**Background**

Households with a dining table need one low piece of furniture for tableware, linen and cutlery, with a top for lamps and serving dishes. We want a wooden sideboard in country style, with drawers above cupboards behind doors. It is sold flat-packed and put together at home. Volume is 6,000 a year. Its hinges and pulls will also be used across our range.

**Goals**

- Store dinner plates 280 mm across, and a cutlery tray of 450 x 280 mm in each drawer.
- Carry 50 kg on the top, 20 kg spread over a shelf with no more than 3 mm of sag, and 5 kg in each drawer.
- Doors stay shut by themselves and open at least 110 degrees.
- Drawers open at least 200 mm while still carried. They stop safely under a 200 N tug, yet come out for cleaning.
- One hand opens any door or loaded drawer with no more than 40 N.

**Constraints**

- Overall, no more than 1500 mm wide, 500 mm deep and 900 mm high.
- Empty mass no more than 45 kg, so that two people can move it.
- It stands in heated rooms. Doors and drawers must not bind, nor boards split, as the air turns damp and dry through the year.
- It must fix to the wall over a skirting board up to 20 mm thick. Once fixed, it must not tip when a child hangs 270 N on the edge of an open door.
- The buyer has a screwdriver and a mallet, and must be able to take the case apart again for a move.
- The maker is a furniture factory with a small metal shop. Holes must suit stock drills, and no joint may need fitting by hand.

The designer's answer:

**What decides the design**

Three demands pull against each other. The sideboard must be solid enough for 50 kg on top, light enough for two people, and free to move with the seasons. I allow wood 1.1% of movement across its grain in a year and next to none along it. A 389 mm deep side then changes by about 4 mm.

The hardest loads are misuse: 270 N on an open door and a 200 N tug on a drawer.

**Two drawers over three doors**

The tray sets the drawers. Three drawers in line with three doors look tidy, but even at the 1500 mm limit each opening is only 420 mm. Frame gaps, runners and drawer sides take 50 mm of that, so the tray doesn't fit. Two drawers in a 1320 mm sideboard have 565 mm openings and are 515 mm wide inside.

Below, two doors would each be about 565 mm wide. With hinge pins 290 mm apart, 270 N on the edge would pull the upper hinge with about 270 x 565 / 290 = 526 N. Three doors in 360 mm openings bring that to 270 x 357 / 290 = 332 N.

The wood measures 1320 x 430 x 806 mm.

**Pine, 18 mm thick**

The sideboard holds about 66 litres of solid wood. In pine, at 500 kg/m³, and with plywood and fittings, the whole piece weighs 36.5 kg. Oak would add about 13 kg and break the 45 kg limit. So would 28 mm pine boards for the top, sides, base and shelf, which add 9 kg. I use 18 mm boards and a 22 mm top.

The shelf runs the full width. Held only at its ends it would sag 3 mm at once under 20 kg, and more over the years. Extra pins behind both door mullions and on a rear column cut the longest bay to 622 mm and the sag to about 0.2 mm.

The column also props the rear rail, as the drawer mullion props the top rail. If the top rail alone took 500 N in mid-bay, it would bend 500 x 565³ / (48 x 10,000 x 211,000) = 0.9 mm.

**Letting the wood move**

Top, sides and base all have their width running front to back, so they swell together. Real cross pieces at the ends of the top would fight 4.7 mm of movement. Two 4 mm grooves give the same look.

Strips that cross the sides' grain get some freedom:

- Each side plinth is fast at the front, and its rear screw floats in an 11 mm hole.
- The middle runner ends 4 mm short of the column, on sliding dowels.
- The side runners' screws lie within 160 mm.

A solid slab door 356 mm wide would grow 3.9 mm in a total gap of 4 mm. I use a frame with a floating panel, so only the two 55 mm stiles count: 1.2 mm. The panel itself grows 3 mm and has 2.5 mm of room each side.

**A case that comes apart**

Glue would be stiffest but can't be undone. The case goes together on dry 8 x 30 beech dowels, which locate it, and 27 pocket screws at 15 degrees, which draw the joints tight from behind or below. Only the front posts are glued to their sides, at the factory. Two sheets of 3 mm plywood, nailed on, keep the case square.

**Doors: hinges, pulls and catches**

A concealed cup hinge needs a 35 mm bore. The panel groove leaves 37 mm of solid stile, so a bore set 4 mm in from the edge would break into it. I use surface hinges of 2 mm steel instead, with the pin 4.1 mm ahead of the frame. The doors swing to 176 degrees.

A stop block behind each door mullion carries the catches and stops the pull stiles. It has no lip behind a hinge stile. The smallest stock catch holds 3 kg. At the ring that is 29.4 x 342 / 329 = 30.6 N.

**Drawers on wooden runners**

Ball-bearing slides run lighter, but they need a closely held gap in a case that is put together at home. Waxed pine runners, 6 mm deep in grooves of the drawer sides, accept 3 mm of total side play.

The runners' front ends stop the drawer flush. At 230 mm, two beech pegs in the drawer sides meet the back of the top rail, with 141 mm still on the runners. Each peg takes 100 N about 16 mm up, which bends it at 32 MPa. The buyer lifts the pegs out to free the drawer.

**How the pieces are made**

- **Boards:** edge-glued strips, sawn, routed and bored.
- **Rails, posts and mullions:** one section along the length, bored in jigs with two dowels at each frame joint.
- **Door frames:** one grooved section serves stiles and rails. The rails' stub tenons fit the same groove.
- **Drawer fronts:** housings open below, so the sides slide in on dovetails with a single sloping cheek.
- **Hinge leaves and backplates:** stamped, which the range's volume justifies. This asks for one thickness and rounded corners.
- **Pins and posts:** cold headed. Rings are bent from wire and closed in the post.
- **Bought:** dowels, screws, washers, nails, studs, shelf pins, catches and slotted wall brackets.

The front and sides get grey wax and the top brown wax. Runners get clear wax.

**Order of assembly**

The factory glues doors, drawer fronts and posts. At home:

1. Screw the column to the base and add the rear rail.
2. Build the front frame and push it onto the base.
3. Slide in the shelf, then push on the two ends.
4. Add plinths, top, brackets and back.
5. Build the drawers, with glue in their front corners, slide them in and drop in the pegs.
6. Hang the doors and tap in the studs.
7. With the drawers out again, slide the brackets out to the wall and screw them there.

**Check against the brief**

- **Size:** met, 1320 x 431 x 809 mm over nail heads and studs.
- **Mass:** met, 36.5 kg.
- **Plates:** met. The tightest way in, past a catch with the door at 90 degrees, is 314 mm, and the shelf is 348 mm deep.
- **Tray:** met, 515 x 325 mm clear of the pull's screw.
- **Top, 50 kg:** met. The top rail alone would see 500 x 565 / 4 / 8,110 = 8.7 MPa; graded pine bears about 14 for years.
- **Shelf, 20 kg:** met, about 0.2 mm against 3 mm.
- **Drawers, 5 kg each:** met. The plywood bottom sees at most 49 x 515 / 8 / 495 = 6.4 MPa, of about 30.
- **Door swing and closing:** met, 176 degrees, held by the catch. There is no stay, so the middle door folds back until its panel meets the next door's pull. It needs a buffer there, which isn't in the model yet.
- **Door pull:** met at the catch's rated force, 30.6 N. That is firm for a small ring.
- **Drawer travel:** met, 230 mm.
- **Drawer pull with 5 kg:** met while waxed. The drawer then weighs 7.2 kg. At full travel its centre of mass hangs 75 mm ahead of the runners, so the pull is 0.2 x 71 x (1 + 2 x 75 / 141) = 29 N, against 14 N when shut. Worn wax at a friction of 0.25 gives 37 N; beyond about 0.27 the target is missed. The runners need waxing again from time to time.
- **200 N tug:** pegs met, 32 MPa, or 64 on one alone, against beech's 100 or so; the glued corners are to be tested. Free-standing, the case tips at about 50 / 0.663 = 75 N. Fixed, the brackets take (200 - 75) x 663 / 715 = 116 N along their slots; their screws' grip must be worked out.
- **Seasons:** met for doors and drawers at 1.1%, which grow 1.2 and 1.5 mm in 4 mm of gap. The sides move 1.8 mm between the side runners' screws, which have 0.5 mm of play, so the rear holes must become slots.
- **Skirting:** met, the brackets slide 30 mm.
- **Tipping:** to be tested. The case rights itself with about 59 N·m, and open doors and loaded drawers take 9 off, so I estimate that it tips free-standing at about 50 / 0.345 = 145 N. The wall fixing isn't optional. Fixed, the brackets together take about (270 - 145) x 345 / 715 = 60 N. The upper frame leaf would bend, 18.5 mm from pin to first screw: 332 x 18.5 / 16 = 384 MPa, over S235's 235. It must be 3 mm thick, for 171 MPa. Its screws' hold is to be worked out, and the hinges and the door's glued corners are also to be tested.
- **Home assembly and taking apart:** met with the two tools, but the nailed back has to be prised off first, and the shelf comes out only when an end is taken off. The drawers' front corners also need glue, which must go in the pack. Plugs in a masonry wall need a drill. That stays open: I have to ask whether buyers can be expected to have one.
- **Drawers out for cleaning:** met, the two pegs lift out by hand.
- **Stock drills, no fitting by hand:** met. Holes are stock sizes from 2 to 11 mm, and 32 mm in the back; the dovetails and tenons have 0.2 mm of play.

design.py (build123d, millimetres) builds the pieces and their assembly, and ends with product, the parts list, where each made piece names the folder of its shop programs. Its other words: bodies: what moves as one, the first standing still; joins: how the copies of a body hold; joints: a tree, each at 0 in the pose drawn; holds_by: the pair that keeps a setting, or hand, or load; stops: copies that meet at the end of a range; order: each copy with the way it comes from, and how far; show: about six seconds of the product at work; set: formed after fitting; slack: loose by nature, but captive; carries: the load of its use; yearly: how many are made in a year; spec: the ratings, loads, sizes and flows of such a product. Part 1 of 2:

FILE: design.py
"""Grey waxed pine sideboard: two drawers over three panelled doors, in a face frame on a bowed plinth.

It is sold flat-packed. The factory glues the doors, the drawer fronts and each post to its side; the case goes together dry, on dowels and screws.
"""
import math

from build123d import *


# Case. The face frame's front is y = 0.
# Top, sides, base, shelf and door panels are edge-glued staves, each drawn as one board
WIDTH, DEPTH, HEIGHT = 1320, 430, 806
TOP_T, OVERHANG, TOP_BEVEL, TOP_CORNER = 22, 20, 3, 4
SCORE, SCORE_IN = 4, 54  # the square groove across each end of the top, and its distance from the end
T, EASE = 18, 1.5  # thickness of frame, doors, sides and shelf; radius of their long edges
PLY = 3  # back and drawer bottoms
CASE_W, CASE_H, CASE_D = WIDTH - 2 * OVERHANG, HEIGHT - TOP_T, DEPTH - OVERHANG - PLY
INNER_W, SIDE_D = CASE_W - 2 * T, CASE_D - T
SIDE_X, REAR_Y = (CASE_W - T) / 2, CASE_D - T / 2

# Face frame
UPRIGHT, RAIL, GAP = 50, 52, 2
SILL_Z, DOOR_OPENING_H = 108, 434
BOTTOM_RAIL = 72  # reaches down behind the plinth
RAIL_L = CASE_W - 2 * UPRIGHT
DOOR_OPENING_W, DRAWER_OPENING_W = (RAIL_L - 2 * UPRIGHT) / 3, (RAIL_L - UPRIGHT) / 2
DRAWER_OPENING_H = CASE_H - 2 * RAIL - DOOR_OPENING_H - SILL_Z
BOTTOM_RAIL_Z, MIDDLE_RAIL_Z, TOP_RAIL_Z = SILL_Z - BOTTOM_RAIL / 2, SILL_Z + DOOR_OPENING_H + RAIL / 2, CASE_H - RAIL / 2
DOOR_X, DOOR_Z = DOOR_OPENING_W + UPRIGHT, SILL_Z + DOOR_OPENING_H / 2
DRAWER_X, DRAWER_Z = (DRAWER_OPENING_W + UPRIGHT) / 2, CASE_H - RAIL - DRAWER_OPENING_H / 2
RAIL_JOINT_Z = (SILL_Z - BOTTOM_RAIL + RAIL / 2, MIDDLE_RAIL_Z, TOP_RAIL_Z)  # the lowest leaves room for a driver under the base
POST_X, MULLION_X = (CASE_W - UPRIGHT) / 2, DOOR_X / 2

# Plinth
PLINTH_H, PLINTH_T, OGEE_ROUND, OGEE_COVE = 88, 16, 5, 4
PLINTH_L = CASE_W + 2 * PLINTH_T
FOOT_X, ARCH_X, ARCH_H, ARCH_R, BOW_R = 572, 505, 31, 76, 4400  # the lower edge rises from each foot, then bows down to the middle

# Inside: base, shelf, rear column, rear rail, runners and back
BASE_Z = SILL_Z - T / 2  # flush with the sill
COLUMN_H, NOTCH_R, NOTCH_PLAY = CASE_H - RAIL, 5, 5  # rear column and its notch in the base
BLOCK_LIP, BLOCK_H, BLOCK_SCREWS = 10, 150, 100  # door stop behind each mullion, with a lip behind pull stiles only
BLOCK_EDGE = UPRIGHT / 2 + BLOCK_LIP
PIN_ROWS, PIN_Y, SHELF_GAP = (-32, 0, 32), (80, 350), 2.5  # 32 mm system holes for the shelf
SHELF_D = CASE_D - 3 * T - 2 * SHELF_GAP
BACK_W, BACK_H = CASE_W / 2 - 3, CASE_H - BASE_Z + T / 2  # each of two sheets

# Doors
DOOR_W, DOOR_H, STILE = DOOR_OPENING_W - 2 * GAP, DOOR_OPENING_H - 2 * GAP, 55
GROOVE_W, GROOVE_D, TENON_T, TENON_L = 6, 18, 5.8, 17.5
DOOR_RAIL_L = DOOR_W - 2 * STILE
PANEL_T, TONGUE_T = 11, 5.5
RAISE_W, RAISE_R = 24, 56  # the cove round the raised field
PANEL_SIDE_ROOM, PANEL_END_ROOM = 2.5, 1  # the panel floats in its grooves
FIELD_W, FIELD_H = DOOR_RAIL_L - 2 * RAISE_W, DOOR_H - 2 * STILE - 2 * RAISE_W
PANEL_W, PANEL_H = DOOR_RAIL_L + 2 * (GROOVE_D - PANEL_SIDE_ROOM), DOOR_H - 2 * (STILE - GROOVE_D + PANEL_END_ROOM)

# Drawers
FRONT_W, FRONT_H, DRAWER_T = DRAWER_OPENING_W - 2 * GAP, DRAWER_OPENING_H - 2 * GAP, 15
MOULD_W, MOULD_T, MOULD_FLAT, MOULD_WAIST, MOULD_STEP, BEAD_R = 25, 12, 10, 18, 2, 4
BOX_W, BOX_H, BOX_L, BOX_TAIL = 545, 124, 375, 30  # the sides run on past the drawer's back
DOVETAIL_W, DOVETAIL_D, DOVETAIL_SLOPE, DOVETAIL_PLAY = 12, 7, 14, 0.2  # sliding dovetails with one cheek, on the outside
HOUSING_FLAT = 8  # the cutter that makes each housing's straight wall
TAIL_L, TAIL_FLARE = DOVETAIL_D - DOVETAIL_PLAY, math.tan(math.radians(DOVETAIL_SLOPE))
TAIL_ROOT = DOVETAIL_W - DOVETAIL_PLAY - TAIL_FLARE * DOVETAIL_D
TAIL_TIP = TAIL_ROOT + TAIL_FLARE * TAIL_L
TRACK_D, TRACK_H, RUNNER_PLAY, RUNNER_L = DRAWER_T / 2, 19, 1.5, 360  # waxed runners lie in grooves of the sides
LEAD_IN = 4  # chamfer on the runners' noses
TRACK_Z = (FRONT_H + T) / 2
FLOOR_Z, FLOOR_GROOVE, FLOOR_IN = 10, 3.4, 6  # groove for the drawer's bottom
BOX_SCREW_Z = (34, 100)
BOX_IN, BOX_BACK_Y, RUNNER_Y = BOX_W - 2 * DRAWER_T, BOX_L - BOX_TAIL - DRAWER_T, MOULD_T + DRAWER_T
HOUSING_X = (BOX_IN - DOVETAIL_PLAY) / 2
DRAWER_STROKE, PEG_L = 230, 40  # a peg in the top edge of each side meets the top rail; pulled out, it frees the drawer
SIDE_RUNNER_W = INNER_W / 2 - DRAWER_X - BOX_W / 2 + TRACK_D - RUNNER_PLAY
HEEL_W, HEEL_H, HEEL_SCREWS = 40, 48, 30  # a side runner's tongue stands on a tall heel, with two rows of screws
RUNNER_FLOAT = 4  # the middle runner ends short of the rear column, on sliding dowels, so that the sides can shrink and swell
MIDDLE_RUNNER_W, MIDDLE_RUNNER_L = 2 * (DRAWER_X - BOX_W / 2 + TRACK_D - RUNNER_PLAY), CASE_D - T - RUNNER_Y - RUNNER_FLOAT

# Hinges, pulls and studs
LEAF_T, PLATE_T, CORNER_R, EDGE = 2, 1.5, 0.8, 0.4
LEAF_L, LEAF_H, LEAF_ROOT, NOTCH_W, NOTCH_D, LEAF_NOTCH_AT = 35, 40, 4.5, 10, 6, 19
LEAF_HOLES, LEAF_HOLE = ((18.5, 0), (28, -10), (28, 10)), 4
KNUCKLE_L = 15  # the middle one of three
KNUCKLE_BORE, KNUCKLE_PLAY, CURL = 4.2, 0.2, 290
HINGE_PIN, PIN_HEAD, PIN_HEAD_H, PIN_KNURL, PIN_KNURL_L = 4, 6, 1.2, 4.3, 8
HINGE_RISE, HINGE_OUT = 145, KNUCKLE_BORE / 2 + LEAF_T  # above and below the door's middle; the pin ahead of the frame
PLATE, PLATE_NOTCH_W, PLATE_NOTCH_D = 25, 7, 4.5
KNOB_D, KNOB_L, KNOB_BEVEL, KNOB_EYE, KNOB_EYE_AT = 10, 12.5, 1, 6, 7.5
SHANK_D, SHANK_L, SHANK_HOLE = 7, 10, 7.2
SHANK_THREAD, TAP_DRILL, TAP_DRILL_L = 11, 3.3, 12.5  # for a standard M4 handle screw
RING_R, RING_WIRE, RING_DROP = 16.5, 5, 16
RING_GAP = 3  # its ends lie in the post's eye
STUD_D, STUD_H = 25, 3
STUD_SHANK, STUD_L, STUD_PILOT_D, STUD_PILOT = 3, 10, 2.8, 11  # driven into a tight hole
TOP_STUD_IN, POST_STUD_Z = 29, 754
TOP_STUDS = [(s * (WIDTH / 2 - TOP_STUD_IN), y) for s in (-1, 1) for y in (TOP_STUD_IN - OVERHANG, DEPTH - OVERHANG - TOP_STUD_IN)]

# Fastenings
DOWEL_D, DOWEL_L, DOWEL_PITCH = 8, 30, 26
DOWEL_BORE, FACE_BORE, END_BORE = 16, 12, 20  # edge to edge; into a face, and the end that meets it
SCREW_D, SHORT_SCREW, LONG_SCREW = 4, 30, 40
CLEAR_D, SINK_D, ACCESS_D, PILOT_D, DRILL_POINT = 4.5, 8, 10, 2.8, 118
HINGE_SCREW_D, HINGE_SCREW, HINGE_PILOT_D, SMALL_PILOT = 3.5, 16, 2.4, 14.5
CATCH_SCREW_D, CATCH_SCREW, STRIKE_SCREW, CATCH_PILOT_D = 3, 16, 12, 2
HANDLE_SCREW, SHELF_PIN_D, SHELF_PIN_HOLE = 16, 5, 10
WASHER_D, WASHER_HOLE, WASHER_T, LOCK_D, LOCK_B, LOCK_T = 9, 4.3, 0.8, 7.6, 1.5, 0.9  # ISO 7089 and DIN 127 B under each handle screw
LEDGE_W, LEDGE_L, LEDGE_T = 12, 16, 1.5  # angle shelf support: the shelf's edge keeps it in its hole
SIDE_BITE = 14  # how far the runners' screws go into the side
POCKET_SLOPE, POCKET_BITE, POCKET_L = 15, 15, 56  # slanting screws draw the case's joints tight from behind and below
PEG_Y = T + DRAWER_STROKE + DOWEL_D / 2 - RUNNER_Y
SHORT_PILOT, LONG_PILOT = SHORT_SCREW - T + 0.5, LONG_SCREW - DRAWER_T + 1
POST_DOWEL_Z, TOP_DOWEL_Y, BASE_DOWEL_X, BASE_DOWEL_Y = (130, 400, 690), (80, 345), (-450, 0, 450), (110, 315)
TOP_SCREW_X, BASE_SCREW_X, BASE_SCREW_Y = (-480, -160, 160, 480), (-300, 300), (60, 365)
PLINTH_SCREW_X, PLINTH_SCREW_Z, SIDE_PLINTH_SCREW_Z = (-520, -180, 180, 520), 52, 30
PLINTH_SCREW_IN, FLOAT_D = 40, 11  # a side plinth is fast at the front; its rear screw floats in a wide hole
WIDE_WASHER_D, WIDE_WASHER_T = 16, 1.2  # penny washers on those holes and the wall brackets' slots
RUNNER_SCREW_Y = (55, 215)  # across the side's grain, so close together and toward the front, where an open drawer bears
BRACKET_L, BRACKET_H, BRACKET_W, BRACKET_T, BRACKET_R = 50, 25, 16, 2, 1.5  # against tipping: each slides out through the back to the wall
BRACKET_SLOT, BRACKET_HOLE, BRACKET_HOLE_AT, BRACKET_WINDOW = 30, 5, 17, 32  # a screw and plug to suit the wall go in from inside
NAIL_D, NAIL_L, NAIL_HEAD, NAIL_TOP = 1.2, 15, 2.8, 0.5
NAIL_X, NAIL_Z = (110, 320, 530), (120, 315, 510, 705)
CATCH_L, CATCH_W, CATCH_H, CATCH_BLOCK, CATCH_EAR, CATCH_SCREWS, CATCH_PROUD = 40, 13, 13, 20, 3, 30, 0.8
MAGNET_L, MAGNET_W, MAGNET_H, MAGNET_PLAY, MAGNET_FLOAT = 16, 10.8, 9, 0.4, 0.6  # it settles on the strike
STRIKE_L, STRIKE_W, STRIKE_T, STRIKE_SCREWS, STRIKE_SHIFT = 30, 12, 1.2, 23, 1  # shifted clear of the stop block
CATCH_SLOT_Y = (CATCH_W + CATCH_PROUD) / 2

LEFT, RIGHT, FRONT, REAR, DOWN, UP = (-1, 0, 0), (1, 0, 0), (0, -1, 0), (0, 1, 0), (0, 0, -1), (0, 0, 1)
BOTH = (-1, 1)
MIN, MID, MAX = Align.MIN, Align.CENTER, Align.MAX


def pair(pitch, middle=0):
    return middle - pitch / 2, middle + pitch / 2


def facing(at, out):
    return Plane(at, z_dir=out).location


def bores(points, out, d, depth):
    """Holes in the face that looks toward out."""
    with Locations(*[facing(p, out) for p in points]):
        Hole(d / 2, depth)


def screw_holes(points, out, depth, sunk=0):
    """Countersunk clearance holes; sunk is how far the head lies below the face."""
    with Locations(*[facing(p, out) * Pos(0, 0, -sunk) for p in points]):
        CounterSinkHole(CLEAR_D / 2, SINK_D / 2, depth, 90)
        if sunk:
            with Locations((0, 0, (ACCESS_D - SINK_D) / 2 / math.tan(math.radians(DRILL_POINT / 2)))):
                CounterSinkHole(CLEAR_D / 2, ACCESS_D / 2, depth, DRILL_POINT)


def pocket_way(toward, face):
    """The way out of a pocket that opens in face, for a screw that runs toward the mate."""
    slope = math.radians(POCKET_SLOPE)
    return Vector(face) * math.sin(slope) - Vector(toward) * math.cos(slope)


def pockets(points, toward, face):
    """The points lie on the joint, in the middle of the board's thickness."""
    out = pocket_way(toward, face)
    screw_holes([Vector(p) + out * POCKET_L for p in points], out, POCKET_L, POCKET_L - SHORT_SCREW + POCKET_BITE)


def pocket_pilots(points, toward, face):
    bores(points, pocket_way(toward, face), PILOT_D, POCKET_BITE + 0.5)


def hinge_pilots(x, hand, z=0):
    """Pilot holes for two leaves that reach toward hand from pins at x."""
    bores([(x + hand * u, 0, h + v) for h in pair(2 * HINGE_RISE, z) for u, v in LEAF_HOLES], FRONT, HINGE_PILOT_D, SMALL_PILOT)


def pull_hole(thickness):
    with Locations(facing((0, SHANK_L - PLATE_T + 0.5, 0), FRONT)):
        CounterSinkHole(CLEAR_D / 2, SHANK_HOLE / 2, thickness, DRILL_POINT)


# ---------------------------------------------------------------- case

def make_top():
    with BuildPart() as top:
        with BuildSketch():
            with Locations((0, -OVERHANG)):
                RectangleRounded(WIDTH, DEPTH, TOP_CORNER, align=(MID, MIN))
        extrude(amount=TOP_T)
        chamfer(edges().group_by(Axis.Z)[-1], TOP_BEVEL)
        with Locations(*[(x, -OVERHANG, TOP_T) for x in pair(WIDTH - 2 * SCORE_IN)]):
            Box(SCORE, DEPTH, SCORE, align=(MID, MIN, MAX), mode=Mode.SUBTRACT)
        bores([(s * SIDE_X, y, 0) for s in BOTH for y in TOP_DOWEL_Y], DOWN, DOWEL_D, FACE_BORE)
        pocket_pilots([(x, y, 0) for x in TOP_SCREW_X for y in (T / 2, REAR_Y)], UP, REAR)
        bores([(x, y, TOP_T) for x, y in TOP_STUDS], UP, STUD_PILOT_D, STUD_PILOT)
    return top.part


def make_right_side():
    with BuildPart() as side:
        with BuildSketch():
            with Locations((0, T)):
                RectangleRounded(T, SIDE_D, EASE, align=(MID, MIN))
        extrude(amount=CASE_H)
        bores([(0, T, z) for z in POST_DOWEL_Z], FRONT, DOWEL_D, END_BORE)
        bores([(0, y, CASE_H) for y in TOP_DOWEL_Y], UP, DOWEL_D, END_BORE)
        bores([(-T / 2, y, BASE_Z) for y in BASE_DOWEL_Y], LEFT, DOWEL_D, FACE_BORE)
        bores([(-T / 2, REAR_Y, z) for z in pair(DOWEL_PITCH, TOP_RAIL_Z)], LEFT, DOWEL_D, FACE_BORE)
        bores([(-T / 2, y, DOOR_Z + z) for y in PIN_Y for z in PIN_ROWS], LEFT, SHELF_PIN_D, SHELF_PIN_HOLE)
        bores([(-T / 2, y, z) for y in RUNNER_SCREW_Y for z in pair(HEEL_SCREWS, DRAWER_Z)], LEFT, PILOT_D, SIDE_BITE + 0.5)
        pocket_pilots([(-T / 2, y, BASE_Z) for y in BASE_SCREW_Y], RIGHT, DOWN)
        pocket_pilots([(-T / 2, REAR_Y, TOP_RAIL_Z)], RIGHT, REAR)
        screw_holes([(-T / 2, PLINTH_SCREW_IN, SIDE_PLINTH_SCREW_Z)], LEFT, T)
        bores([(-T / 2, CASE_D - PLINTH_SCREW_IN, SIDE_PLINTH_SCREW_Z)], LEFT, FLOAT_D, T)
    return side.part


def make_left_side():
    return mirror(make_right_side(), Plane.YZ)


def make_base():
    with BuildPart() as base:
        with BuildSketch():
            with Locations((0, T)):
                Rectangle(INNER_W, SIDE_D, align=(MID, MIN))
            with Locations((0, CASE_D)):
                RectangleRounded(UPRIGHT + 2 * NOTCH_PLAY, 2 * T, NOTCH_R, mode=Mode.SUBTRACT)
        extrude(amount=T / 2, both=True)
        for s in BOTH:
            bores([(s * INNER_W / 2, y, 0) for y in BASE_DOWEL_Y], (s, 0, 0), DOWEL_D, END_BORE)
            pockets([(s * INNER_W / 2, y, 0) for y in BASE_SCREW_Y], (s, 0, 0), DOWN)
        bores([(x, T, 0) for x in BASE_DOWEL_X], FRONT, DOWEL_D, END_BORE)
        pockets([(x, T, 0) for x in BASE_SCREW_X], FRONT, DOWN)
        bores([(x, CASE_D - T, 0) for x in pair(DOWEL_PITCH)], REAR, PILOT_D, LONG_PILOT)
    return base.part


def make_shelf():
    with BuildPart() as shelf:
        with BuildSketch(Plane.YZ):
            RectangleRounded(SHELF_D, T, EASE, align=MIN)
        extrude(amount=INNER_W / 2 - SHELF_GAP, both=True)
    return shelf.part


def make_back():
    with BuildPart() as back:
        Box(BACK_W, PLY, BACK_H, align=(MID, MIN, MAX))
        bores([(0, PLY, -RAIL - BRACKET_H / 2)], REAR, BRACKET_WINDOW, PLY)
    return back.part


def make_rear_column():
    with BuildPart() as column:
        with BuildSketch():
            RectangleRounded(UPRIGHT, T, EASE)
        extrude(amount=COLUMN_H)
        bores([(x, 0, COLUMN_H) for x in pair(DOWEL_PITCH)], UP, DOWEL_D, DOWEL_BORE)
        bores([(0, -T / 2, DOOR_Z + z) for z in PIN_ROWS], FRONT, SHELF_PIN_D, SHELF_PIN_HOLE)
        bores([(x, -T / 2, DRAWER_Z) for x in pair(DOWEL_PITCH)], FRONT, DOWEL_D, T)
        screw_holes([(x, T / 2, BASE_Z) for x in pair(DOWEL_PITCH)], REAR, T)
    return column.part


def side_runner_section():
    with BuildSketch() as section:
        Rectangle(HEEL_W, HEEL_H, align=(MAX, MID))
        Rectangle(SIDE_RUNNER_W, T, align=(MAX, MID))
    return section.sketch


def make_side_runner():
    with BuildPart() as runner:
        Box(SIDE_RUNNER_W, RUNNER_L, T, align=(MAX, MIN, MID))
        chamfer(edges().group_by(Axis.Y)[0].sort_by(Axis.X)[:3], LEAD_IN)
        Box(HEEL_W, RUNNER_L, HEEL_H, align=(MAX, MIN, MID))
        screw_holes([(-HEEL_W, y - RUNNER_Y, z) for y in RUNNER_SCREW_Y for z in pair(HEEL_SCREWS)], LEFT, HEEL_W, HEEL_W + SIDE_BITE - LONG_SCREW)
    return runner.part


def make_middle_runner():
    with BuildPart() as runner:
        Box(MIDDLE_RUNNER_W, MIDDLE_RUNNER_L, T, align=(MID, MIN, MID))
        chamfer(edges().group_by(Axis.Y)[0].sort_by(Axis.Z)[1:], LEAD_IN)
        bores([(x, 0, 0) for x in pair(DOWEL_PITCH)], FRONT, DOWEL_D, END_BORE)
        bores([(x, MIDDLE_RUNNER_L, 0) for x in pair(DOWEL_PITCH)], REAR, DOWEL_D, DOWEL_BORE)
        pockets([(0, 0, 0)], FRONT, DOWN)
    return runner.part


# ---------------------------------------------------------------- frame and plinth

def plain_rail(length, height, bore=DOWEL_BORE):
    joint = (RAIL - height) / 2
    with BuildPart() as rail:
        with BuildSketch(Plane.YZ):
            RectangleRounded(T, height, EASE)
        extrude(amount=length / 2, both=True)
        for s in BOTH:
            bores([(s * length / 2, 0, z) for z in pair(DOWEL_PITCH, joint)], (s, 0, 0), DOWEL_D, bore)
            pockets([(s * length / 2, 0, joint)], (s, 0, 0), REAR)
    return rail.part


def make_top_rail(length=RAIL_L, bore=DOWEL_BORE):
    with BuildPart() as rail:
        add(plain_rail(length, RAIL, bore))
        bores([(x, 0, -RAIL / 2) for x in pair(DOWEL_PITCH)], DOWN, DOWEL_D, DOWEL_BORE)
        pockets([(x, 0, RAIL / 2) for x in TOP_SCREW_X], UP, REAR)
    return rail.part


def make_rear_rail():
    with BuildPart() as rail:
        add(make_top_rail(INNER_W, END_BORE))
        bores([(x, 0, -RAIL / 2) for x in pair(BACK_W)], DOWN, PILOT_D, SHORT_SCREW - BRACKET_T)
    return rail.part


def make_middle_rail():
    with BuildPart() as rail:
        add(plain_rail(RAIL_L, RAIL))
        bores([(x, 0, RAIL / 2) for x in pair(DOWEL_PITCH)], UP, DOWEL_D, DOWEL_BORE)
        bores([(x, 0, -RAIL / 2) for s in BOTH for x in pair(DOWEL_PITCH, s * MULLION_X)], DOWN, DOWEL_D, DOWEL_BORE)
        pocket_pilots([(s * MULLION_X, 0, -RAIL / 2) for s in BOTH], UP, REAR)
    return rail.part


def make_bottom_rail():
    with BuildPart() as rail:
        add(plain_rail(RAIL_L, BOTTOM_RAIL))
        bores([(x, 0, BOTTOM_RAIL / 2) for s in BOTH for x in pair(DOWEL_PITCH, s * MULLION_X)], UP, DOWEL_D, DOWEL_BORE)
        bores([(x, T / 2, BASE_Z - BOTTOM_RAIL_Z) for x in BASE_DOWEL_X], REAR, DOWEL_D, FACE_BORE)
        pocket_pilots([(s * MULLION_X, 0, BOTTOM_RAIL / 2) for s in BOTH], DOWN, REAR)
        pocket_pilots([(x, T / 2, BASE_Z - BOTTOM_RAIL_Z) for x in BASE_SCREW_X], FRONT, DOWN)
        screw_holes([(x, T / 2, PLINTH_SCREW_Z - BOTTOM_RAIL_Z) for x in PLINTH_SCREW_X], REAR, T)
    return rail.part

def make_right_post():
    with BuildPart() as post:
        with BuildSketch():
            RectangleRounded(UPRIGHT, T, EASE, align=(MID, MIN))
        extrude(amount=CASE_H)
        bores([(-UPRIGHT / 2, T / 2, z) for joint in RAIL_JOINT_Z for z in pair(DOWEL_PITCH, joint)], LEFT, DOWEL_D, DOWEL_BORE)
        pocket_pilots([(-UPRIGHT / 2, T / 2, z) for z in RAIL_JOINT_Z], RIGHT, REAR)
        bores([(SIDE_X - POST_X, T, z) for z in POST_DOWEL_Z], REAR, DOWEL_D, FACE_BORE)
        bores([(0, 0, POST_STUD_Z)], FRONT, STUD_PILOT_D, STUD_PILOT)
        hinge_pilots(-(UPRIGHT + GAP) / 2, 1, DOOR_Z)
    return post.part


def make_left_post():
    return mirror(make_right_post(), Plane.YZ)


def plain_mullion(height, thickness):
    with BuildPart() as mullion:
        with BuildSketch():
            RectangleRounded(UPRIGHT, thickness, EASE, align=(MID, MIN))
        extrude(amount=height / 2, both=True)
        for s in BOTH:
            bores([(x, T / 2, s * height / 2) for x in pair(DOWEL_PITCH)], (0, 0, s), DOWEL_D, DOWEL_BORE)
    return mullion.part


def make_drawer_mullion():
    with BuildPart() as mullion:
        add(plain_mullion(DRAWER_OPENING_H, RUNNER_Y))  # as deep as a drawer's front
        bores([(x, RUNNER_Y, 0) for x in pair(DOWEL_PITCH)], REAR, DOWEL_D, FACE_BORE)
        pocket_pilots([(0, RUNNER_Y, 0)], FRONT, DOWN)
    return mullion.part


def make_left_mullion():
    with BuildPart() as mullion:
        add(plain_mullion(DOOR_OPENING_H, T))
        bores([(0, T, z) for z in pair(BLOCK_SCREWS)], REAR, PILOT_D, SHORT_PILOT)
        for s in BOTH:
            pockets([(0, T / 2, s * DOOR_OPENING_H / 2)], (0, 0, s), REAR)
    return mullion.part


def make_right_mullion():
    with BuildPart() as mullion:
        add(make_left_mullion())
        hinge_pilots(-(UPRIGHT + GAP) / 2, 1)
    return mullion.part


def door_stop(lips):
    """lips: the sides on which it reaches past its mullion and carries a catch."""
    with BuildPart() as block:
        with BuildSketch():
            with Locations((sum(lips) * BLOCK_LIP / 2, 0)):
                RectangleRounded(UPRIGHT + len(lips) * BLOCK_LIP, T, EASE, align=(MID, MIN))
        extrude(amount=BLOCK_H / 2, both=True)
        screw_holes([(0, T, z) for z in pair(BLOCK_SCREWS)], REAR, T)
        bores([(0, T, z) for z in PIN_ROWS], REAR, SHELF_PIN_D, SHELF_PIN_HOLE)
        for s in lips:
            bores([(s * BLOCK_EDGE, STRIKE_T + CATCH_SLOT_Y, z) for z in pair(CATCH_SCREWS)], (s, 0, 0), CATCH_PILOT_D, SMALL_PILOT)
    return block.part


def make_stop_block():
    return door_stop(BOTH)


def make_narrow_stop_block():
    return door_stop([1])


def plinth_section(width):
    """A board from x = 0 to width, with the ogee on its top outer corner."""
    waist = (width - OGEE_COVE, PLINTH_H - OGEE_ROUND)
    crest, lip = (waist[0] - OGEE_ROUND, PLINTH_H), (width, waist[1] - OGEE_COVE)
    with BuildSketch() as section:
        with BuildLine():
            Polyline(lip, (width, 0), (0, 0), (0, PLINTH_H), crest)
            RadiusArc(crest, waist, OGEE_ROUND)
            RadiusArc(waist, lip, -OGEE_COVE)
        make_face()
    return section.sketch


def make_front_plinth():
    with BuildPart() as plinth:
        with BuildSketch(Plane((0, 0, 0), x_dir=FRONT, z_dir=LEFT)):
            add(plinth_section(PLINTH_T))
        extrude(amount=PLINTH_L / 2, both=True)
        with BuildSketch(Plane.XZ):  # the ogee returns at the ends; the lower edge bows between two feet
            add(plinth_section(PLINTH_L / 2))
            mirror(about=Plane.YZ)
            with BuildLine():
                RadiusArc((-FOOT_X, 0), (-ARCH_X, ARCH_H), ARCH_R)
                RadiusArc((-ARCH_X, ARCH_H), (ARCH_X, ARCH_H), -BOW_R)
                RadiusArc((ARCH_X, ARCH_H), (FOOT_X, 0), ARCH_R)
                Line((FOOT_X, 0), (-FOOT_X, 0))
            make_face(mode=Mode.SUBTRACT)
        extrude(amount=PLINTH_T, both=True, mode=Mode.INTERSECT)
        bores([(x, 0, PLINTH_SCREW_Z) for x in PLINTH_SCREW_X], REAR, PILOT_D, SHORT_PILOT)
        bores([(s * POST_X, -PLINTH_T, PLINTH_H / 2) for s in BOTH], FRONT, STUD_PILOT_D, STUD_PILOT)
    return plinth.part


def make_side_plinth():
    with BuildPart() as plinth:
        with BuildSketch(Plane.XZ):
            add(plinth_section(PLINTH_T))
        extrude(amount=CASE_D / 2, both=True)
        bores([(0, y, SIDE_PLINTH_SCREW_Z) for y in pair(CASE_D - 2 * PLINTH_SCREW_IN)], LEFT, PILOT_D, SHORT_PILOT)
    return plinth.part


# ---------------------------------------------------------------- doors

def stile_section():
    """The door frame's section, with the panel's groove toward -x."""
    with BuildSketch() as section:
        RectangleRounded(STILE, T, EASE, align=(MID, MIN))
        with Locations((-STILE / 2, T / 2)):
            Rectangle(GROOVE_D, GROOVE_W, align=(MIN, MID), mode=Mode.SUBTRACT)
    return section.sketch


def make_hinge_stile():
    with BuildPart() as stile:
        extrude(stile_section(), DOOR_H / 2, both=True)
        hinge_pilots((STILE + GAP) / 2, -1)
    return stile.part


def make_pull_stile():
    strike = STILE / 2 + GAP - BLOCK_LIP - CATCH_H / 2 - STRIKE_SHIFT
    with BuildPart() as stile:
        extrude(stile_section(), DOOR_H / 2, both=True)
        pull_hole(T)
        bores([(strike, T, z) for z in pair(STRIKE_SCREWS)], REAR, CATCH_PILOT_D, STRIKE_SCREW)
    return stile.part


def make_door_rail():
    with BuildPart() as rail:
        extrude(stile_section(), DOOR_RAIL_L / 2 + TENON_L, both=True)
        with Locations(*[(0, y, z) for y in pair(T + TENON_T, T / 2) for z in pair(DOOR_RAIL_L + TENON_L)]):
            Box(STILE, T, TENON_L, mode=Mode.SUBTRACT)  # cheeks of the two stub tenons
    return rail.part


def raised_section(size, field):
    """Through the panel: a flat field, a shallow cove each side of it, and the tongues."""
    toe = (field / 2 + RAISE_W, PANEL_T - TONGUE_T)
    with BuildSketch() as section:
        with BuildLine():
            Polyline((0, 0), (field / 2, 0))
            RadiusArc((field / 2, 0), toe, RAISE_R)
            Polyline(toe, (size / 2, toe[1]), (size / 2, PANEL_T), (0, PANEL_T))
            mirror(about=Plane.YZ)
        make_face()
    return section.sketch


def make_door_panel():
    with BuildPart() as panel:
        extrude(raised_section(PANEL_W, FIELD_W), PANEL_H / 2, both=True)
        extrude(Rot(0, 90, 0) * raised_section(PANEL_H, FIELD_H), PANEL_W, both=True, mode=Mode.INTERSECT)
    return panel.part


# ---------------------------------------------------------------- drawers

def moulding_section():
    """A flat and two stepped beads; x runs in from the drawer's edge and y back from its face."""
    first, second = (MOULD_WAIST, MOULD_STEP), (MOULD_W, MOULD_STEP + BEAD_R + 1)
    with BuildSketch() as section:
        Polygon((0, 0), (MOULD_FLAT, 0), (MOULD_FLAT, MOULD_STEP), first, (MOULD_WAIST, second[1]), second, (MOULD_W, MOULD_T), (0, MOULD_T), align=None)
        fillet([v for v in vertices() if (v.X, v.Y) in (first, second)], BEAD_R)
    return section.sketch


def moulding(length):
    with BuildPart() as strip:
        extrude(moulding_section(), length / 2, both=True)
        for s in BOTH:  # mitres
            split(bisect_by=Plane((0, 0, s * length / 2), z_dir=(1, 0, s)), keep=Keep.BOTTOM)
    return strip.part


def make_long_moulding():
    return moulding(FRONT_W)


def make_short_moulding():
    return moulding(FRONT_H)


def make_drawer_front():
    low = -FRONT_H / 2
    with BuildPart() as front:
        Box(FRONT_W, DRAWER_T, FRONT_H, align=(MID, MIN, MID))
        with BuildSketch(Plane.XZ.offset(DOVETAIL_D - DRAWER_T)):  # dovetail housings, open below
            with Locations(*[(x, low) for x in pair(2 * HOUSING_X + DOVETAIL_W)]):
                SlotCenterToCenter(2 * BOX_H, DOVETAIL_W, rotation=90)
        extrude(amount=-DOVETAIL_D, taper=DOVETAIL_SLOPE, mode=Mode.SUBTRACT)
        with BuildSketch(Plane.XZ.offset(DOVETAIL_D - DRAWER_T)):  # their straight inner walls
            with Locations(*[(x, low) for x in pair(2 * HOUSING_X + HOUSING_FLAT)]):
                SlotCenterToCenter(2 * BOX_H, HOUSING_FLAT, rotation=90)
        extrude(amount=-DOVETAIL_D, mode=Mode.SUBTRACT)
        with Locations((0, DRAWER_T, low + FLOOR_Z)):
            Box(BOX_W - DRAWER_T, FLOOR_IN, FLOOR_GROOVE, align=(MID, MAX, MIN), mode=Mode.SUBTRACT)
        pull_hole(DRAWER_T)
    return front.part


def make_right_drawer_side():
    with BuildPart() as side:
        with BuildSketch():
            with Locations((-DRAWER_T / 2, 0)):
                Rectangle(DRAWER_T, BOX_L, align=MIN)
                Polygon((0, -TAIL_L), (TAIL_TIP, -TAIL_L), (TAIL_ROOT, 0), (0, 0), align=None)
        extrude(amount=BOX_H)
        with BuildSketch(Plane.XZ):  # the runner's track outside, the bottom's groove inside
            with Locations((DRAWER_T / 2, TRACK_Z)):
                Rectangle(TRACK_D, TRACK_H, align=MAX)
            with Locations((-DRAWER_T / 2, FLOOR_Z)):
                Rectangle(FLOOR_IN, FLOOR_GROOVE, align=MIN)
        extrude(amount=BOX_L, both=True, mode=Mode.SUBTRACT)
        screw_holes([(DRAWER_T / 2, BOX_BACK_Y + DRAWER_T / 2, z) for z in BOX_SCREW_Z], RIGHT, DRAWER_T)
        bores([(0, PEG_Y, BOX_H)], UP, DOWEL_D, PEG_L / 2)
    return side.part


def make_left_drawer_side():
    return mirror(make_right_drawer_side(), Plane.YZ)


def drawer_back_section():
    with BuildSketch() as section:
        Rectangle(DRAWER_T, BOX_H, align=MIN)
        with Locations((0, FLOOR_Z)):
            Rectangle(FLOOR_IN, FLOOR_GROOVE, align=MIN, mode=Mode.SUBTRACT)
    return section.sketch


def make_drawer_back():
    with BuildPart() as back:
        extrude(Plane.YZ * drawer_back_section(), BOX_IN / 2, both=True)
        for s in BOTH:
            bores([(s * BOX_IN / 2, DRAWER_T / 2, z) for z in BOX_SCREW_Z], (s, 0, 0), PILOT_D, LONG_PILOT)
    return back.part


def make_drawer_bottom():
    with BuildPart() as bottom:
        Box(BOX_IN + 2 * FLOOR_IN - 1, BOX_BACK_Y + 2 * FLOOR_IN - 1, PLY, align=(MID, MID, MIN))
    return bottom.part


# ---------------------------------------------------------------- hinges and pulls

DOOR_KNUCKLES = [pair(KNUCKLE_L)]
FRAME_KNUCKLES = [(-LEAF_H / 2, -KNUCKLE_L / 2 - KNUCKLE_PLAY), (KNUCKLE_L / 2 + KNUCKLE_PLAY, LEAF_H / 2)]


def hinge_leaf(knuckles):
    """It lies on z = 0 and reaches along +y from its pin, which runs along x."""
    with BuildPart() as leaf:
        with BuildSketch():
            with Locations((0, LEAF_ROOT)):
                Rectangle(LEAF_H, LEAF_L - LEAF_ROOT, align=(MID, MIN))
            with Locations(*[(x, LEAF_NOTCH_AT) for x in pair(LEAF_H)], Location((0, LEAF_L), 90)):
                SlotOverall(2 * NOTCH_D, NOTCH_W, mode=Mode.SUBTRACT)
            fillet([v for v in vertices() if v.Y > LEAF_ROOT and (abs(v.X) > LEAF_H / 2 - 0.1 or v.Y > LEAF_L - 0.1)], CORNER_R)
            for start, end in knuckles:
                with Locations((start, 0)):
                    Rectangle(end - start, LEAF_ROOT, align=MIN)
            with Locations(*[(v, u) for u, v in LEAF_HOLES]):
                Circle(LEAF_HOLE / 2, mode=Mode.SUBTRACT)
        extrude(amount=LEAF_T)
        for start, end in knuckles:
            with BuildSketch(Plane.XZ):
                with Locations((start, 0)):
                    Rectangle(end - start, LEAF_T, align=MIN)
            revolve(axis=Axis((0, 0, HINGE_OUT), LEFT), revolution_arc=CURL)
    return leaf.part


def make_frame_leaf():
    return hinge_leaf(FRAME_KNUCKLES)


def make_door_leaf():
    return hinge_leaf(DOOR_KNUCKLES)


PIN_PROFILE = [(0, -LEAF_H), (HINGE_PIN / 2 - EDGE, -LEAF_H), (HINGE_PIN / 2, EDGE - LEAF_H), (HINGE_PIN / 2, -PIN_KNURL_L - EDGE),
               (PIN_KNURL / 2, -PIN_KNURL_L), (PIN_KNURL / 2, 0), (PIN_HEAD / 2, 0), (PIN_HEAD / 2, PIN_HEAD_H - EDGE),
               (PIN_HEAD / 2 - EDGE, PIN_HEAD_H), (0, PIN_HEAD_H)]


def make_hinge_pin():
    with BuildPart() as pin:
        with BuildSketch(Plane.XZ):  # the knurl under the head bites in the top knuckle
            Polygon(*PIN_PROFILE, align=None)
        revolve(axis=Axis.Z)
    return pin.part


def make_backplate():
    with BuildPart() as plate:
        with BuildSketch():
            Rectangle(PLATE, PLATE)
            with PolarLocations(PLATE / 2, 4):
                SlotOverall(2 * PLATE_NOTCH_D, PLATE_NOTCH_W, mode=Mode.SUBTRACT)
            fillet([v for v in vertices() if max(abs(v.X), abs(v.Y)) > PLATE / 2 - 0.1], CORNER_R)
            Circle(SHANK_HOLE / 2, mode=Mode.SUBTRACT)
        extrude(amount=PLATE_T)
    return plate.part


KNOB_PROFILE = [(0, -SHANK_L), (SHANK_D / 2 - EDGE, -SHANK_L), (SHANK_D / 2, EDGE - SHANK_L), (SHANK_D / 2, 0), (KNOB_D / 2, 0),
                (KNOB_D / 2, KNOB_L - KNOB_BEVEL), (KNOB_D / 2 - KNOB_BEVEL, KNOB_L), (0, KNOB_L)]


def make_pull_post():
    with BuildPart() as post:
        with BuildSketch(Plane.XZ):
            Polygon(*KNOB_PROFILE, align=None)
        revolve(axis=Axis.Z)
        bores([(0, 0, KNOB_EYE_AT)], RIGHT, KNOB_EYE, KNOB_D)
        bores([(0, 0, -SHANK_L)], DOWN, TAP_DRILL, TAP_DRILL_L)
        bores([(0, 0, -SHANK_L)], DOWN, SCREW_D, SHANK_THREAD)
    return post.part


RING_ARC = 360 - math.degrees(RING_GAP / RING_R)


def make_ring(radius=RING_R):
    """Its origin is its pivot in the post; a larger radius gives the same wire, still open."""
    arc = RING_ARC * RING_R / radius
    with BuildPart() as ring:
        with BuildSketch(Plane.XZ):
            with Locations((radius, 0)):
                Circle(RING_WIRE / 2)
        revolve(axis=Axis.Z, revolution_arc=arc)
    return Part() + ring.part.rotate(Axis.Z, 270 - arc / 2).translate((0, RING_R - RING_DROP - radius, 0))


# ---------------------------------------------------------------- bought parts

def make_stud():
    with BuildPart() as stud:  # a pressed shell, drawn solid
        with BuildSketch(Plane.XZ):
            with BuildLine():
                TangentArc((0, STUD_H), (STUD_D / 2, 0), tangent=(1, 0))
                Polyline((STUD_D / 2, 0), (STUD_SHANK / 2, 0), (STUD_SHANK / 2, 1 - STUD_L), (STUD_SHANK / 4, -STUD_L), (0, -STUD_L), (0, STUD_H))
            make_face()
        revolve(axis=Axis.Z)
    return stud.part


def make_dowel(length):
    with BuildPart() as dowel:  # drawn without its flutes
        Cylinder(DOWEL_D / 2, length)
        chamfer(edges().filter_by(GeomType.CIRCLE), 1)
    return dowel.part


def make_wood_screw(d, length):
    with BuildPart() as screw:
        with BuildSketch(Plane.XZ):
            Polygon((0, -length), (0.15, -length), (d / 2, 1.2 * d - length), (d / 2, -d / 2), (d, 0), (0, 0), align=None)
        revolve(axis=Axis.Z)
    return screw.part


def make_pan_screw(d, length, point):
    head = 0.75 * d
    with BuildPart() as screw:
        with BuildSketch(Plane.XZ):
            Polygon((0, -length), (d / 2 - point / 2.5, -length), (d / 2, point - length), (d / 2, 0), (d, 0), (d, head), (0, head), align=None)
            fillet(vertices().group_by(Axis.Y)[-1].sort_by(Axis.X)[-1], d / 2)
        revolve(axis=Axis.Z)
        with Locations((0, 0, head)):  # cross recess
            Box(d, d / 4, d, mode=Mode.SUBTRACT)
            Box(d / 4, d, d, mode=Mode.SUBTRACT)
    return screw.part


def make_washer(d, thickness):
    with BuildPart() as washer:
        Cylinder(d / 2, thickness, align=(MID, MID, MIN))
        Hole(WASHER_HOLE / 2)
    return washer.part


def make_lock_washer():
    with BuildPart() as washer:  # pressed flat, with its slanting split
        Cylinder(LOCK_D / 2, LOCK_T, align=(MID, MID, MIN))
        Hole(LOCK_D / 2 - LOCK_B)
        Box(LOCK_D, 0.3, 4 * LOCK_T, rotation=(30, 0, 0), align=(MIN, MID, MID), mode=Mode.SUBTRACT)
    return washer.part


def make_nail():
    with BuildPart() as nail:
        with BuildSketch(Plane.XZ):
            Polygon((0, NAIL_TOP - NAIL_L), (0.1, NAIL_TOP - NAIL_L), (NAIL_D / 2, 2 + NAIL_TOP - NAIL_L), (NAIL_D / 2, 0),
                    (NAIL_HEAD / 2, 0), (NAIL_HEAD / 2, NAIL_TOP), (0, NAIL_TOP), align=None)
        revolve(axis=Axis.Z)
    return nail.part


def make_shelf_pin():
    with BuildPart() as pin:
        with Locations((0, -T / 2 - LEDGE_T, 0)):
            Box(LEDGE_W, LEDGE_T, LEDGE_L, align=(MID, MIN, MIN))
            Box(LEDGE_W, LEDGE_L, LEDGE_T, align=(MID, MIN, MIN))
        Cylinder(SHELF_PIN_D / 2, SHELF_PIN_HOLE - 2, align=(MID, MID, MAX))
        chamfer(edges().sort_by(Axis.Z)[0], 0.5)
    return pin.part


def make_wall_bracket():
    """Its origin is the screw in its slot, on the face that bears on the rear rail."""
    with BuildPart() as bracket:
        with BuildSketch(Plane.YZ):
            with Locations((T / 2 + PLY, 0)):
                Rectangle(BRACKET_L, BRACKET_T, align=MAX)
                Rectangle(BRACKET_T, BRACKET_H, align=MAX)
            fillet(vertices().group_by(Axis.X)[-1].sort_by(Axis.Y)[-1], BRACKET_R + BRACKET_T)
            fillet(vertices().group_by(Axis.X)[2].sort_by(Axis.Y)[-1], BRACKET_R)
        extrude(amount=BRACKET_W / 2, both=True)
        with BuildSketch():
            with Locations((0, -BRACKET_SLOT / 2)):
                SlotCenterToCenter(BRACKET_SLOT, CLEAR_D, rotation=90)
        extrude(amount=-BRACKET_T, mode=Mode.SUBTRACT)
        bores([(0, T / 2 + PLY, -BRACKET_HOLE_AT)], REAR, BRACKET_HOLE, BRACKET_T)
    return bracket.part

def make_catch_housing():
    with BuildPart() as catch:
        with Locations((0, CATCH_SLOT_Y, 0)):
            Box(CATCH_L, CATCH_W - CATCH_PROUD, CATCH_EAR, align=(MID, MID, MIN))
            fillet(edges().filter_by(Axis.Z), 3)
            Box(CATCH_BLOCK, CATCH_W - CATCH_PROUD, CATCH_H, align=(MID, MID, MIN))
        fillet(edges().filter_by(Axis.Y).group_by(Axis.Z)[-1], 1)
        with BuildSketch():
            with Locations(*[(x, CATCH_SLOT_Y) for x in pair(CATCH_SCREWS)]):
                SlotOverall(6, 3.5, rotation=90)
        extrude(amount=CATCH_EAR, mode=Mode.SUBTRACT)
        with Locations((0, 0, CATCH_H / 2)):
            Box(MAGNET_L + MAGNET_PLAY, MAGNET_W + CATCH_PROUD, MAGNET_H + MAGNET_PLAY, align=(MID, MIN, MID), mode=Mode.SUBTRACT)
    return catch.part


def make_catch_magnet():
    with BuildPart() as magnet:
        with Locations((0, 0, CATCH_H / 2)):
            Box(MAGNET_L, MAGNET_W, MAGNET_H, align=(MID, MIN, MID))
            Box(MAGNET_L, 2, MAGNET_H - 3, align=(MID, MIN, MID), mode=Mode.SUBTRACT)  # it lies back between its two poles
    return magnet.part


def make_catch_strike():
    with BuildPart() as strike:
        with Locations((0, -STRIKE_T / 2, CATCH_H / 2)):
            Box(STRIKE_L, STRIKE_T, STRIKE_W)
        fillet(edges().filter_by(Axis.Y), 2)
        with Locations(*[facing((x, 0, CATCH_H / 2), REAR) for x in pair(STRIKE_SCREWS)]):
            CounterSinkHole(1.7, 2.7, STRIKE_T, 90)
    return strike.part


# ---------------------------------------------------------------- where things go

SIDES = ((-1, "Left"), (1, "Right"))
ON_FACE = Rot(90, 0, 0)  # a fitting's z points out of the front, and its y up
DOORS = ((-DOOR_X, -1), (0, 1), (DOOR_X, 1))  # each door's middle, and the side of its hinges
doors = [Pos(x, 0, DOOR_Z) * Rot(0, 90 - 90 * hand, 0) for x, hand in DOORS]
drawers = [Pos(s * DRAWER_X, 0, DRAWER_Z) for s in BOTH]
boxes = [drawer * Pos(0, RUNNER_Y, -FRONT_H / 2) for drawer in drawers]
pivots = [(x + hand * (DOOR_W + GAP) / 2, -HINGE_OUT, DOOR_Z) for x, hand in DOORS]
hinges = [(Pos(x, 0, z) * ON_FACE, hand) for (x, _, _), (_, hand) in zip(pivots, DOORS) for z in pair(2 * HINGE_RISE, DOOR_Z)]
frame_leaves = [place * Rot(0, 0, -90 * hand) for place, hand in hinges]
door_leaves = [place * Rot(0, 0, 90 * hand) for place, hand in hinges]
pulls = [Pos(x - hand * (DOOR_W - STILE) / 2, 0, DOOR_Z) * ON_FACE for x, hand in DOORS] + [drawer * Pos(0, MOULD_T, 0) * ON_FACE for drawer in drawers]
rings = [pull * Pos(0, 0, PLATE_T + KNOB_EYE_AT) for pull in pulls]
pull_backs = [pull * Pos(0, 0, -t) * Rot(180, 0, 0) for pull, t in zip(pulls, [T] * 3 + [DRAWER_T] * 2)]
catches = [Pos(x - hand * (DOOR_X / 2 - BLOCK_EDGE), T + STRIKE_T, DOOR_Z) * Rot(0, 90 * hand, 0) for x, hand in DOORS]
pegs = [box * Pos(x, PEG_Y, BOX_H) for box in boxes for x in pair(BOX_W - DRAWER_T)]
brackets = [Pos(x, REAR_Y, COLUMN_H) for x in pair(BACK_W)]
strikes = [place * Pos(0, 0, STRIKE_SHIFT) for place in catches]

# Dowels: the piece that takes it first, its mate, its place, the way to the mate, and its hole's depth in the first piece
DOWELS = [(f"{name} mullion-1", "Bottom rail-1", (x, T / 2, SILL_Z), DOWN, DOWEL_BORE) for s, name in SIDES for x in pair(DOWEL_PITCH, s * MULLION_X)]
DOWELS += [("Middle rail-1", f"{name} mullion-1", (x, T / 2, MIDDLE_RAIL_Z - RAIL / 2), DOWN, DOWEL_BORE) for s, name in SIDES for x in pair(DOWEL_PITCH, s * MULLION_X)]
for x in pair(DOWEL_PITCH):
    DOWELS += [("Middle rail-1", "Drawer mullion-1", (x, T / 2, MIDDLE_RAIL_Z + RAIL / 2), UP, DOWEL_BORE),
               ("Drawer mullion-1", "Top rail-1", (x, T / 2, CASE_H - RAIL), UP, DOWEL_BORE),
               ("Rear column-1", "Rear rail-1", (x, REAR_Y, COLUMN_H), UP, DOWEL_BORE),
               ("Drawer mullion-1", "Middle runner-1", (x, RUNNER_Y, DRAWER_Z), REAR, FACE_BORE),
               ("Middle runner-1", "Rear column-1", (x, RUNNER_Y + MIDDLE_RUNNER_L, DRAWER_Z), REAR, DOWEL_BORE)]
DOWELS += [("Base-1", "Bottom rail-1", (x, T, BASE_Z), FRONT, END_BORE) for x in BASE_DOWEL_X]
for s, name in SIDES:
    for rail, middle in zip(("Bottom rail-1", "Middle rail-1", "Top rail-1"), RAIL_JOINT_Z):
        DOWELS += [(rail, f"{name} post-1", (s * RAIL_L / 2, T / 2, z), (s, 0, 0), DOWEL_BORE) for z in pair(DOWEL_PITCH, middle)]
    DOWELS += [("Base-1", f"{name} side-1", (s * INNER_W / 2, y, BASE_Z), (s, 0, 0), END_BORE) for y in BASE_DOWEL_Y]
    DOWELS += [("Rear rail-1", f"{name} side-1", (s * INNER_W / 2, REAR_Y, z), (s, 0, 0), END_BORE) for z in pair(DOWEL_PITCH, TOP_RAIL_Z)]
    DOWELS += [(f"{name} side-1", f"{name} post-1", (s * SIDE_X, T, z), FRONT, END_BORE) for z in POST_DOWEL_Z]
    DOWELS += [(f"{name} side-1", "Top-1", (s * SIDE_X, y, CASE_H), UP, END_BORE) for y in TOP_DOWEL_Y]

# Screws, nails and pins: the step that puts each in, and its place
LONG_SCREWS = [("column", facing((x, CASE_D, BASE_Z), REAR)) for x in pair(DOWEL_PITCH)]
SHORT_SCREWS = [("plinth", facing((x, T, PLINTH_SCREW_Z), REAR)) for x in PLINTH_SCREW_X]
POCKETS = [("top", (x, y, CASE_H), UP, REAR) for x in TOP_SCREW_X for y in (T / 2, REAR_Y)]
POCKETS += [("base", (x, T, BASE_Z), FRONT, DOWN) for x in BASE_SCREW_X] + [("frame", (0, RUNNER_Y, DRAWER_Z), FRONT, DOWN)]
WIDE_WASHERS = [("brackets", bracket * facing((0, 0, -BRACKET_T), DOWN)) for bracket in brackets]
NAILS = [(f"door {n}", facing((x, T, z), REAR)) for n, (x, _) in enumerate(DOORS, 1) for z in pair(PANEL_H - GROOVE_D, DOOR_Z)]  # keep the panels central
SHELF_PINS = [("column", Pos(0, CASE_D - T, DOOR_Z) * ON_FACE)]
STUDS = [("studs", Pos(x, y, HEIGHT)) for x, y in TOP_STUDS]
for s, name in SIDES:
    LONG_SCREWS += [(f"{name} end", facing((s * (INNER_W / 2 + SIDE_BITE - LONG_SCREW), y, z), (-s, 0, 0)))
                    for y in RUNNER_SCREW_Y for z in pair(HEEL_SCREWS, DRAWER_Z)]
    LONG_SCREWS += [(f"drawer {n}", box * facing((s * BOX_W / 2, BOX_BACK_Y + DRAWER_T / 2, z), (s, 0, 0))) for n, box in enumerate(boxes, 1) for z in BOX_SCREW_Z]
    SHORT_SCREWS += [("plinth", facing((s * INNER_W / 2, PLINTH_SCREW_IN, SIDE_PLINTH_SCREW_Z), (-s, 0, 0)))]
    SHORT_SCREWS += [("frame", facing((s * MULLION_X, 2 * T, z), REAR)) for z in pair(BLOCK_SCREWS, DOOR_Z)]
    POCKETS += [("mullions", (s * MULLION_X, T / 2, DOOR_Z + v * DOOR_OPENING_H / 2), (0, 0, v), REAR) for v in BOTH]
    POCKETS += [("ends" if z > BASE_Z else "underside", (s * RAIL_L / 2, T / 2, z), (s, 0, 0), REAR) for z in RAIL_JOINT_Z]
    POCKETS += [("underside", (s * INNER_W / 2, y, BASE_Z), (s, 0, 0), DOWN) for y in BASE_SCREW_Y]
    POCKETS += [("ends", (s * INNER_W / 2, REAR_Y, TOP_RAIL_Z), (s, 0, 0), REAR)]
    WIDE_WASHERS += [("plinth", facing((s * INNER_W / 2, CASE_D - PLINTH_SCREW_IN, SIDE_PLINTH_SCREW_Z), (-s, 0, 0)))]
    SHELF_PINS += [(f"{name} end", Pos(s * INNER_W / 2, y, DOOR_Z) * Rot(0, 0, -90 * s) * ON_FACE) for y in PIN_Y]
    SHELF_PINS += [("frame", Pos(s * MULLION_X, 2 * T, DOOR_Z) * Rot(0, 0, 180) * ON_FACE)]
    rim = [(x, z) for x in (UPRIGHT / 4, SIDE_X) for z in NAIL_Z] + [(x, z) for x in NAIL_X for z in (BASE_Z, TOP_RAIL_Z)]
    NAILS += [("back", facing((s * x, CASE_D + PLY, z), REAR)) for x, z in rim]
    STUDS += [("studs", Pos(s * POST_X, y, z) * ON_FACE) for y, z in ((0, POST_STUD_Z), (-PLINTH_T, PLINTH_H / 2))]
SHORT_SCREWS += [(step, facing(at, pocket_way(toward, face)) * Pos(0, 0, SHORT_SCREW - POCKET_BITE)) for step, at, toward, face in POCKETS]
PAN_SCREWS = [(step, place * Pos(0, 0, WIDE_WASHER_T)) for step, place in WIDE_WASHERS]
CATCH_FIXINGS = [("frame", catch * Pos(x, CATCH_SLOT_Y, CATCH_EAR)) for catch in catches for x in pair(CATCH_SCREWS)]
HINGE_FIXINGS = [("hang", leaf * Pos(v, u, LEAF_T)) for leaf in frame_leaves for u, v in LEAF_HOLES]
HINGE_FIXINGS += [(f"door {k // 2 + 1}", leaf * Pos(v, u, LEAF_T)) for k, leaf in enumerate(door_leaves) for u, v in LEAF_HOLES]
STRIKE_FIXINGS = [(f"door {n}", strike * facing((x, 0.3, CATCH_H / 2), REAR)) for n, strike in enumerate(strikes, 1) for x in pair(STRIKE_SCREWS)]

if __name__ == "__main__":
    side_plinth, side_runner, back, bracket = make_side_plinth(), make_side_runner(), make_back(), make_wall_bracket()
    hinge_stile, pull_stile, door_rail, door_panel = make_hinge_stile(), make_pull_stile(), make_door_rail(), make_door_panel()
    drawer_front, long_moulding, short_moulding = make_drawer_front(), make_long_moulding(), make_short_moulding()
    left_drawer_side, right_drawer_side = make_left_drawer_side(), make_right_drawer_side()
    drawer_back, drawer_bottom = make_drawer_back(), make_drawer_bottom()
    frame_leaf, door_leaf, hinge_pin = make_frame_leaf(), make_door_leaf(), make_hinge_pin()
    backplate, pull_post, ring = make_backplate(), make_pull_post(), make_ring()
    housing, magnet, strike = make_catch_housing(), make_catch_magnet(), make_catch_strike()
    stud, dowel, peg, nail, shelf_pin = make_stud(), make_dowel(DOWEL_L), make_dowel(PEG_L), make_nail(), make_shelf_pin()
    long_screw, short_screw = make_wood_screw(SCREW_D, LONG_SCREW), make_wood_screw(SCREW_D, SHORT_SCREW)
    strike_screw, catch_screw = make_wood_screw(CATCH_SCREW_D, STRIKE_SCREW), make_pan_screw(CATCH_SCREW_D, CATCH_SCREW, 3)
    hinge_screw, handle_screw = make_pan_screw(HINGE_SCREW_D, HINGE_SCREW, 3), make_pan_screw(SCREW_D, HANDLE_SCREW, 0.5)
    washer, lock_washer = make_washer(WASHER_D, WASHER_T), make_lock_washer()
    wide_washer, pan_screw = make_washer(WIDE_WASHER_D, WIDE_WASHER_T), make_pan_screw(SCREW_D, SHORT_SCREW, 4)
    assembly = Compound(children=[
        Pos(0, 0, BASE_Z) * make_base(),  # Base-1
        Pos(0, 0, CASE_H) * make_top(),  # Top-1
        Pos(-SIDE_X, 0, 0) * make_left_side(),  # Left side-1
        Pos(SIDE_X, 0, 0) * make_right_side(),  # Right side-1
        Pos(0, REAR_Y, 0) * make_rear_column(),  # Rear column-1
        Pos(0, REAR_Y, TOP_RAIL_Z) * make_rear_rail(),  # Rear rail-1
        Pos(0, 2 * T + SHELF_GAP, DOOR_Z - T / 2) * make_shelf(),  # Shelf-1
        *[Pos(x, CASE_D, CASE_H) * back for x in pair(BACK_W)],  # Back
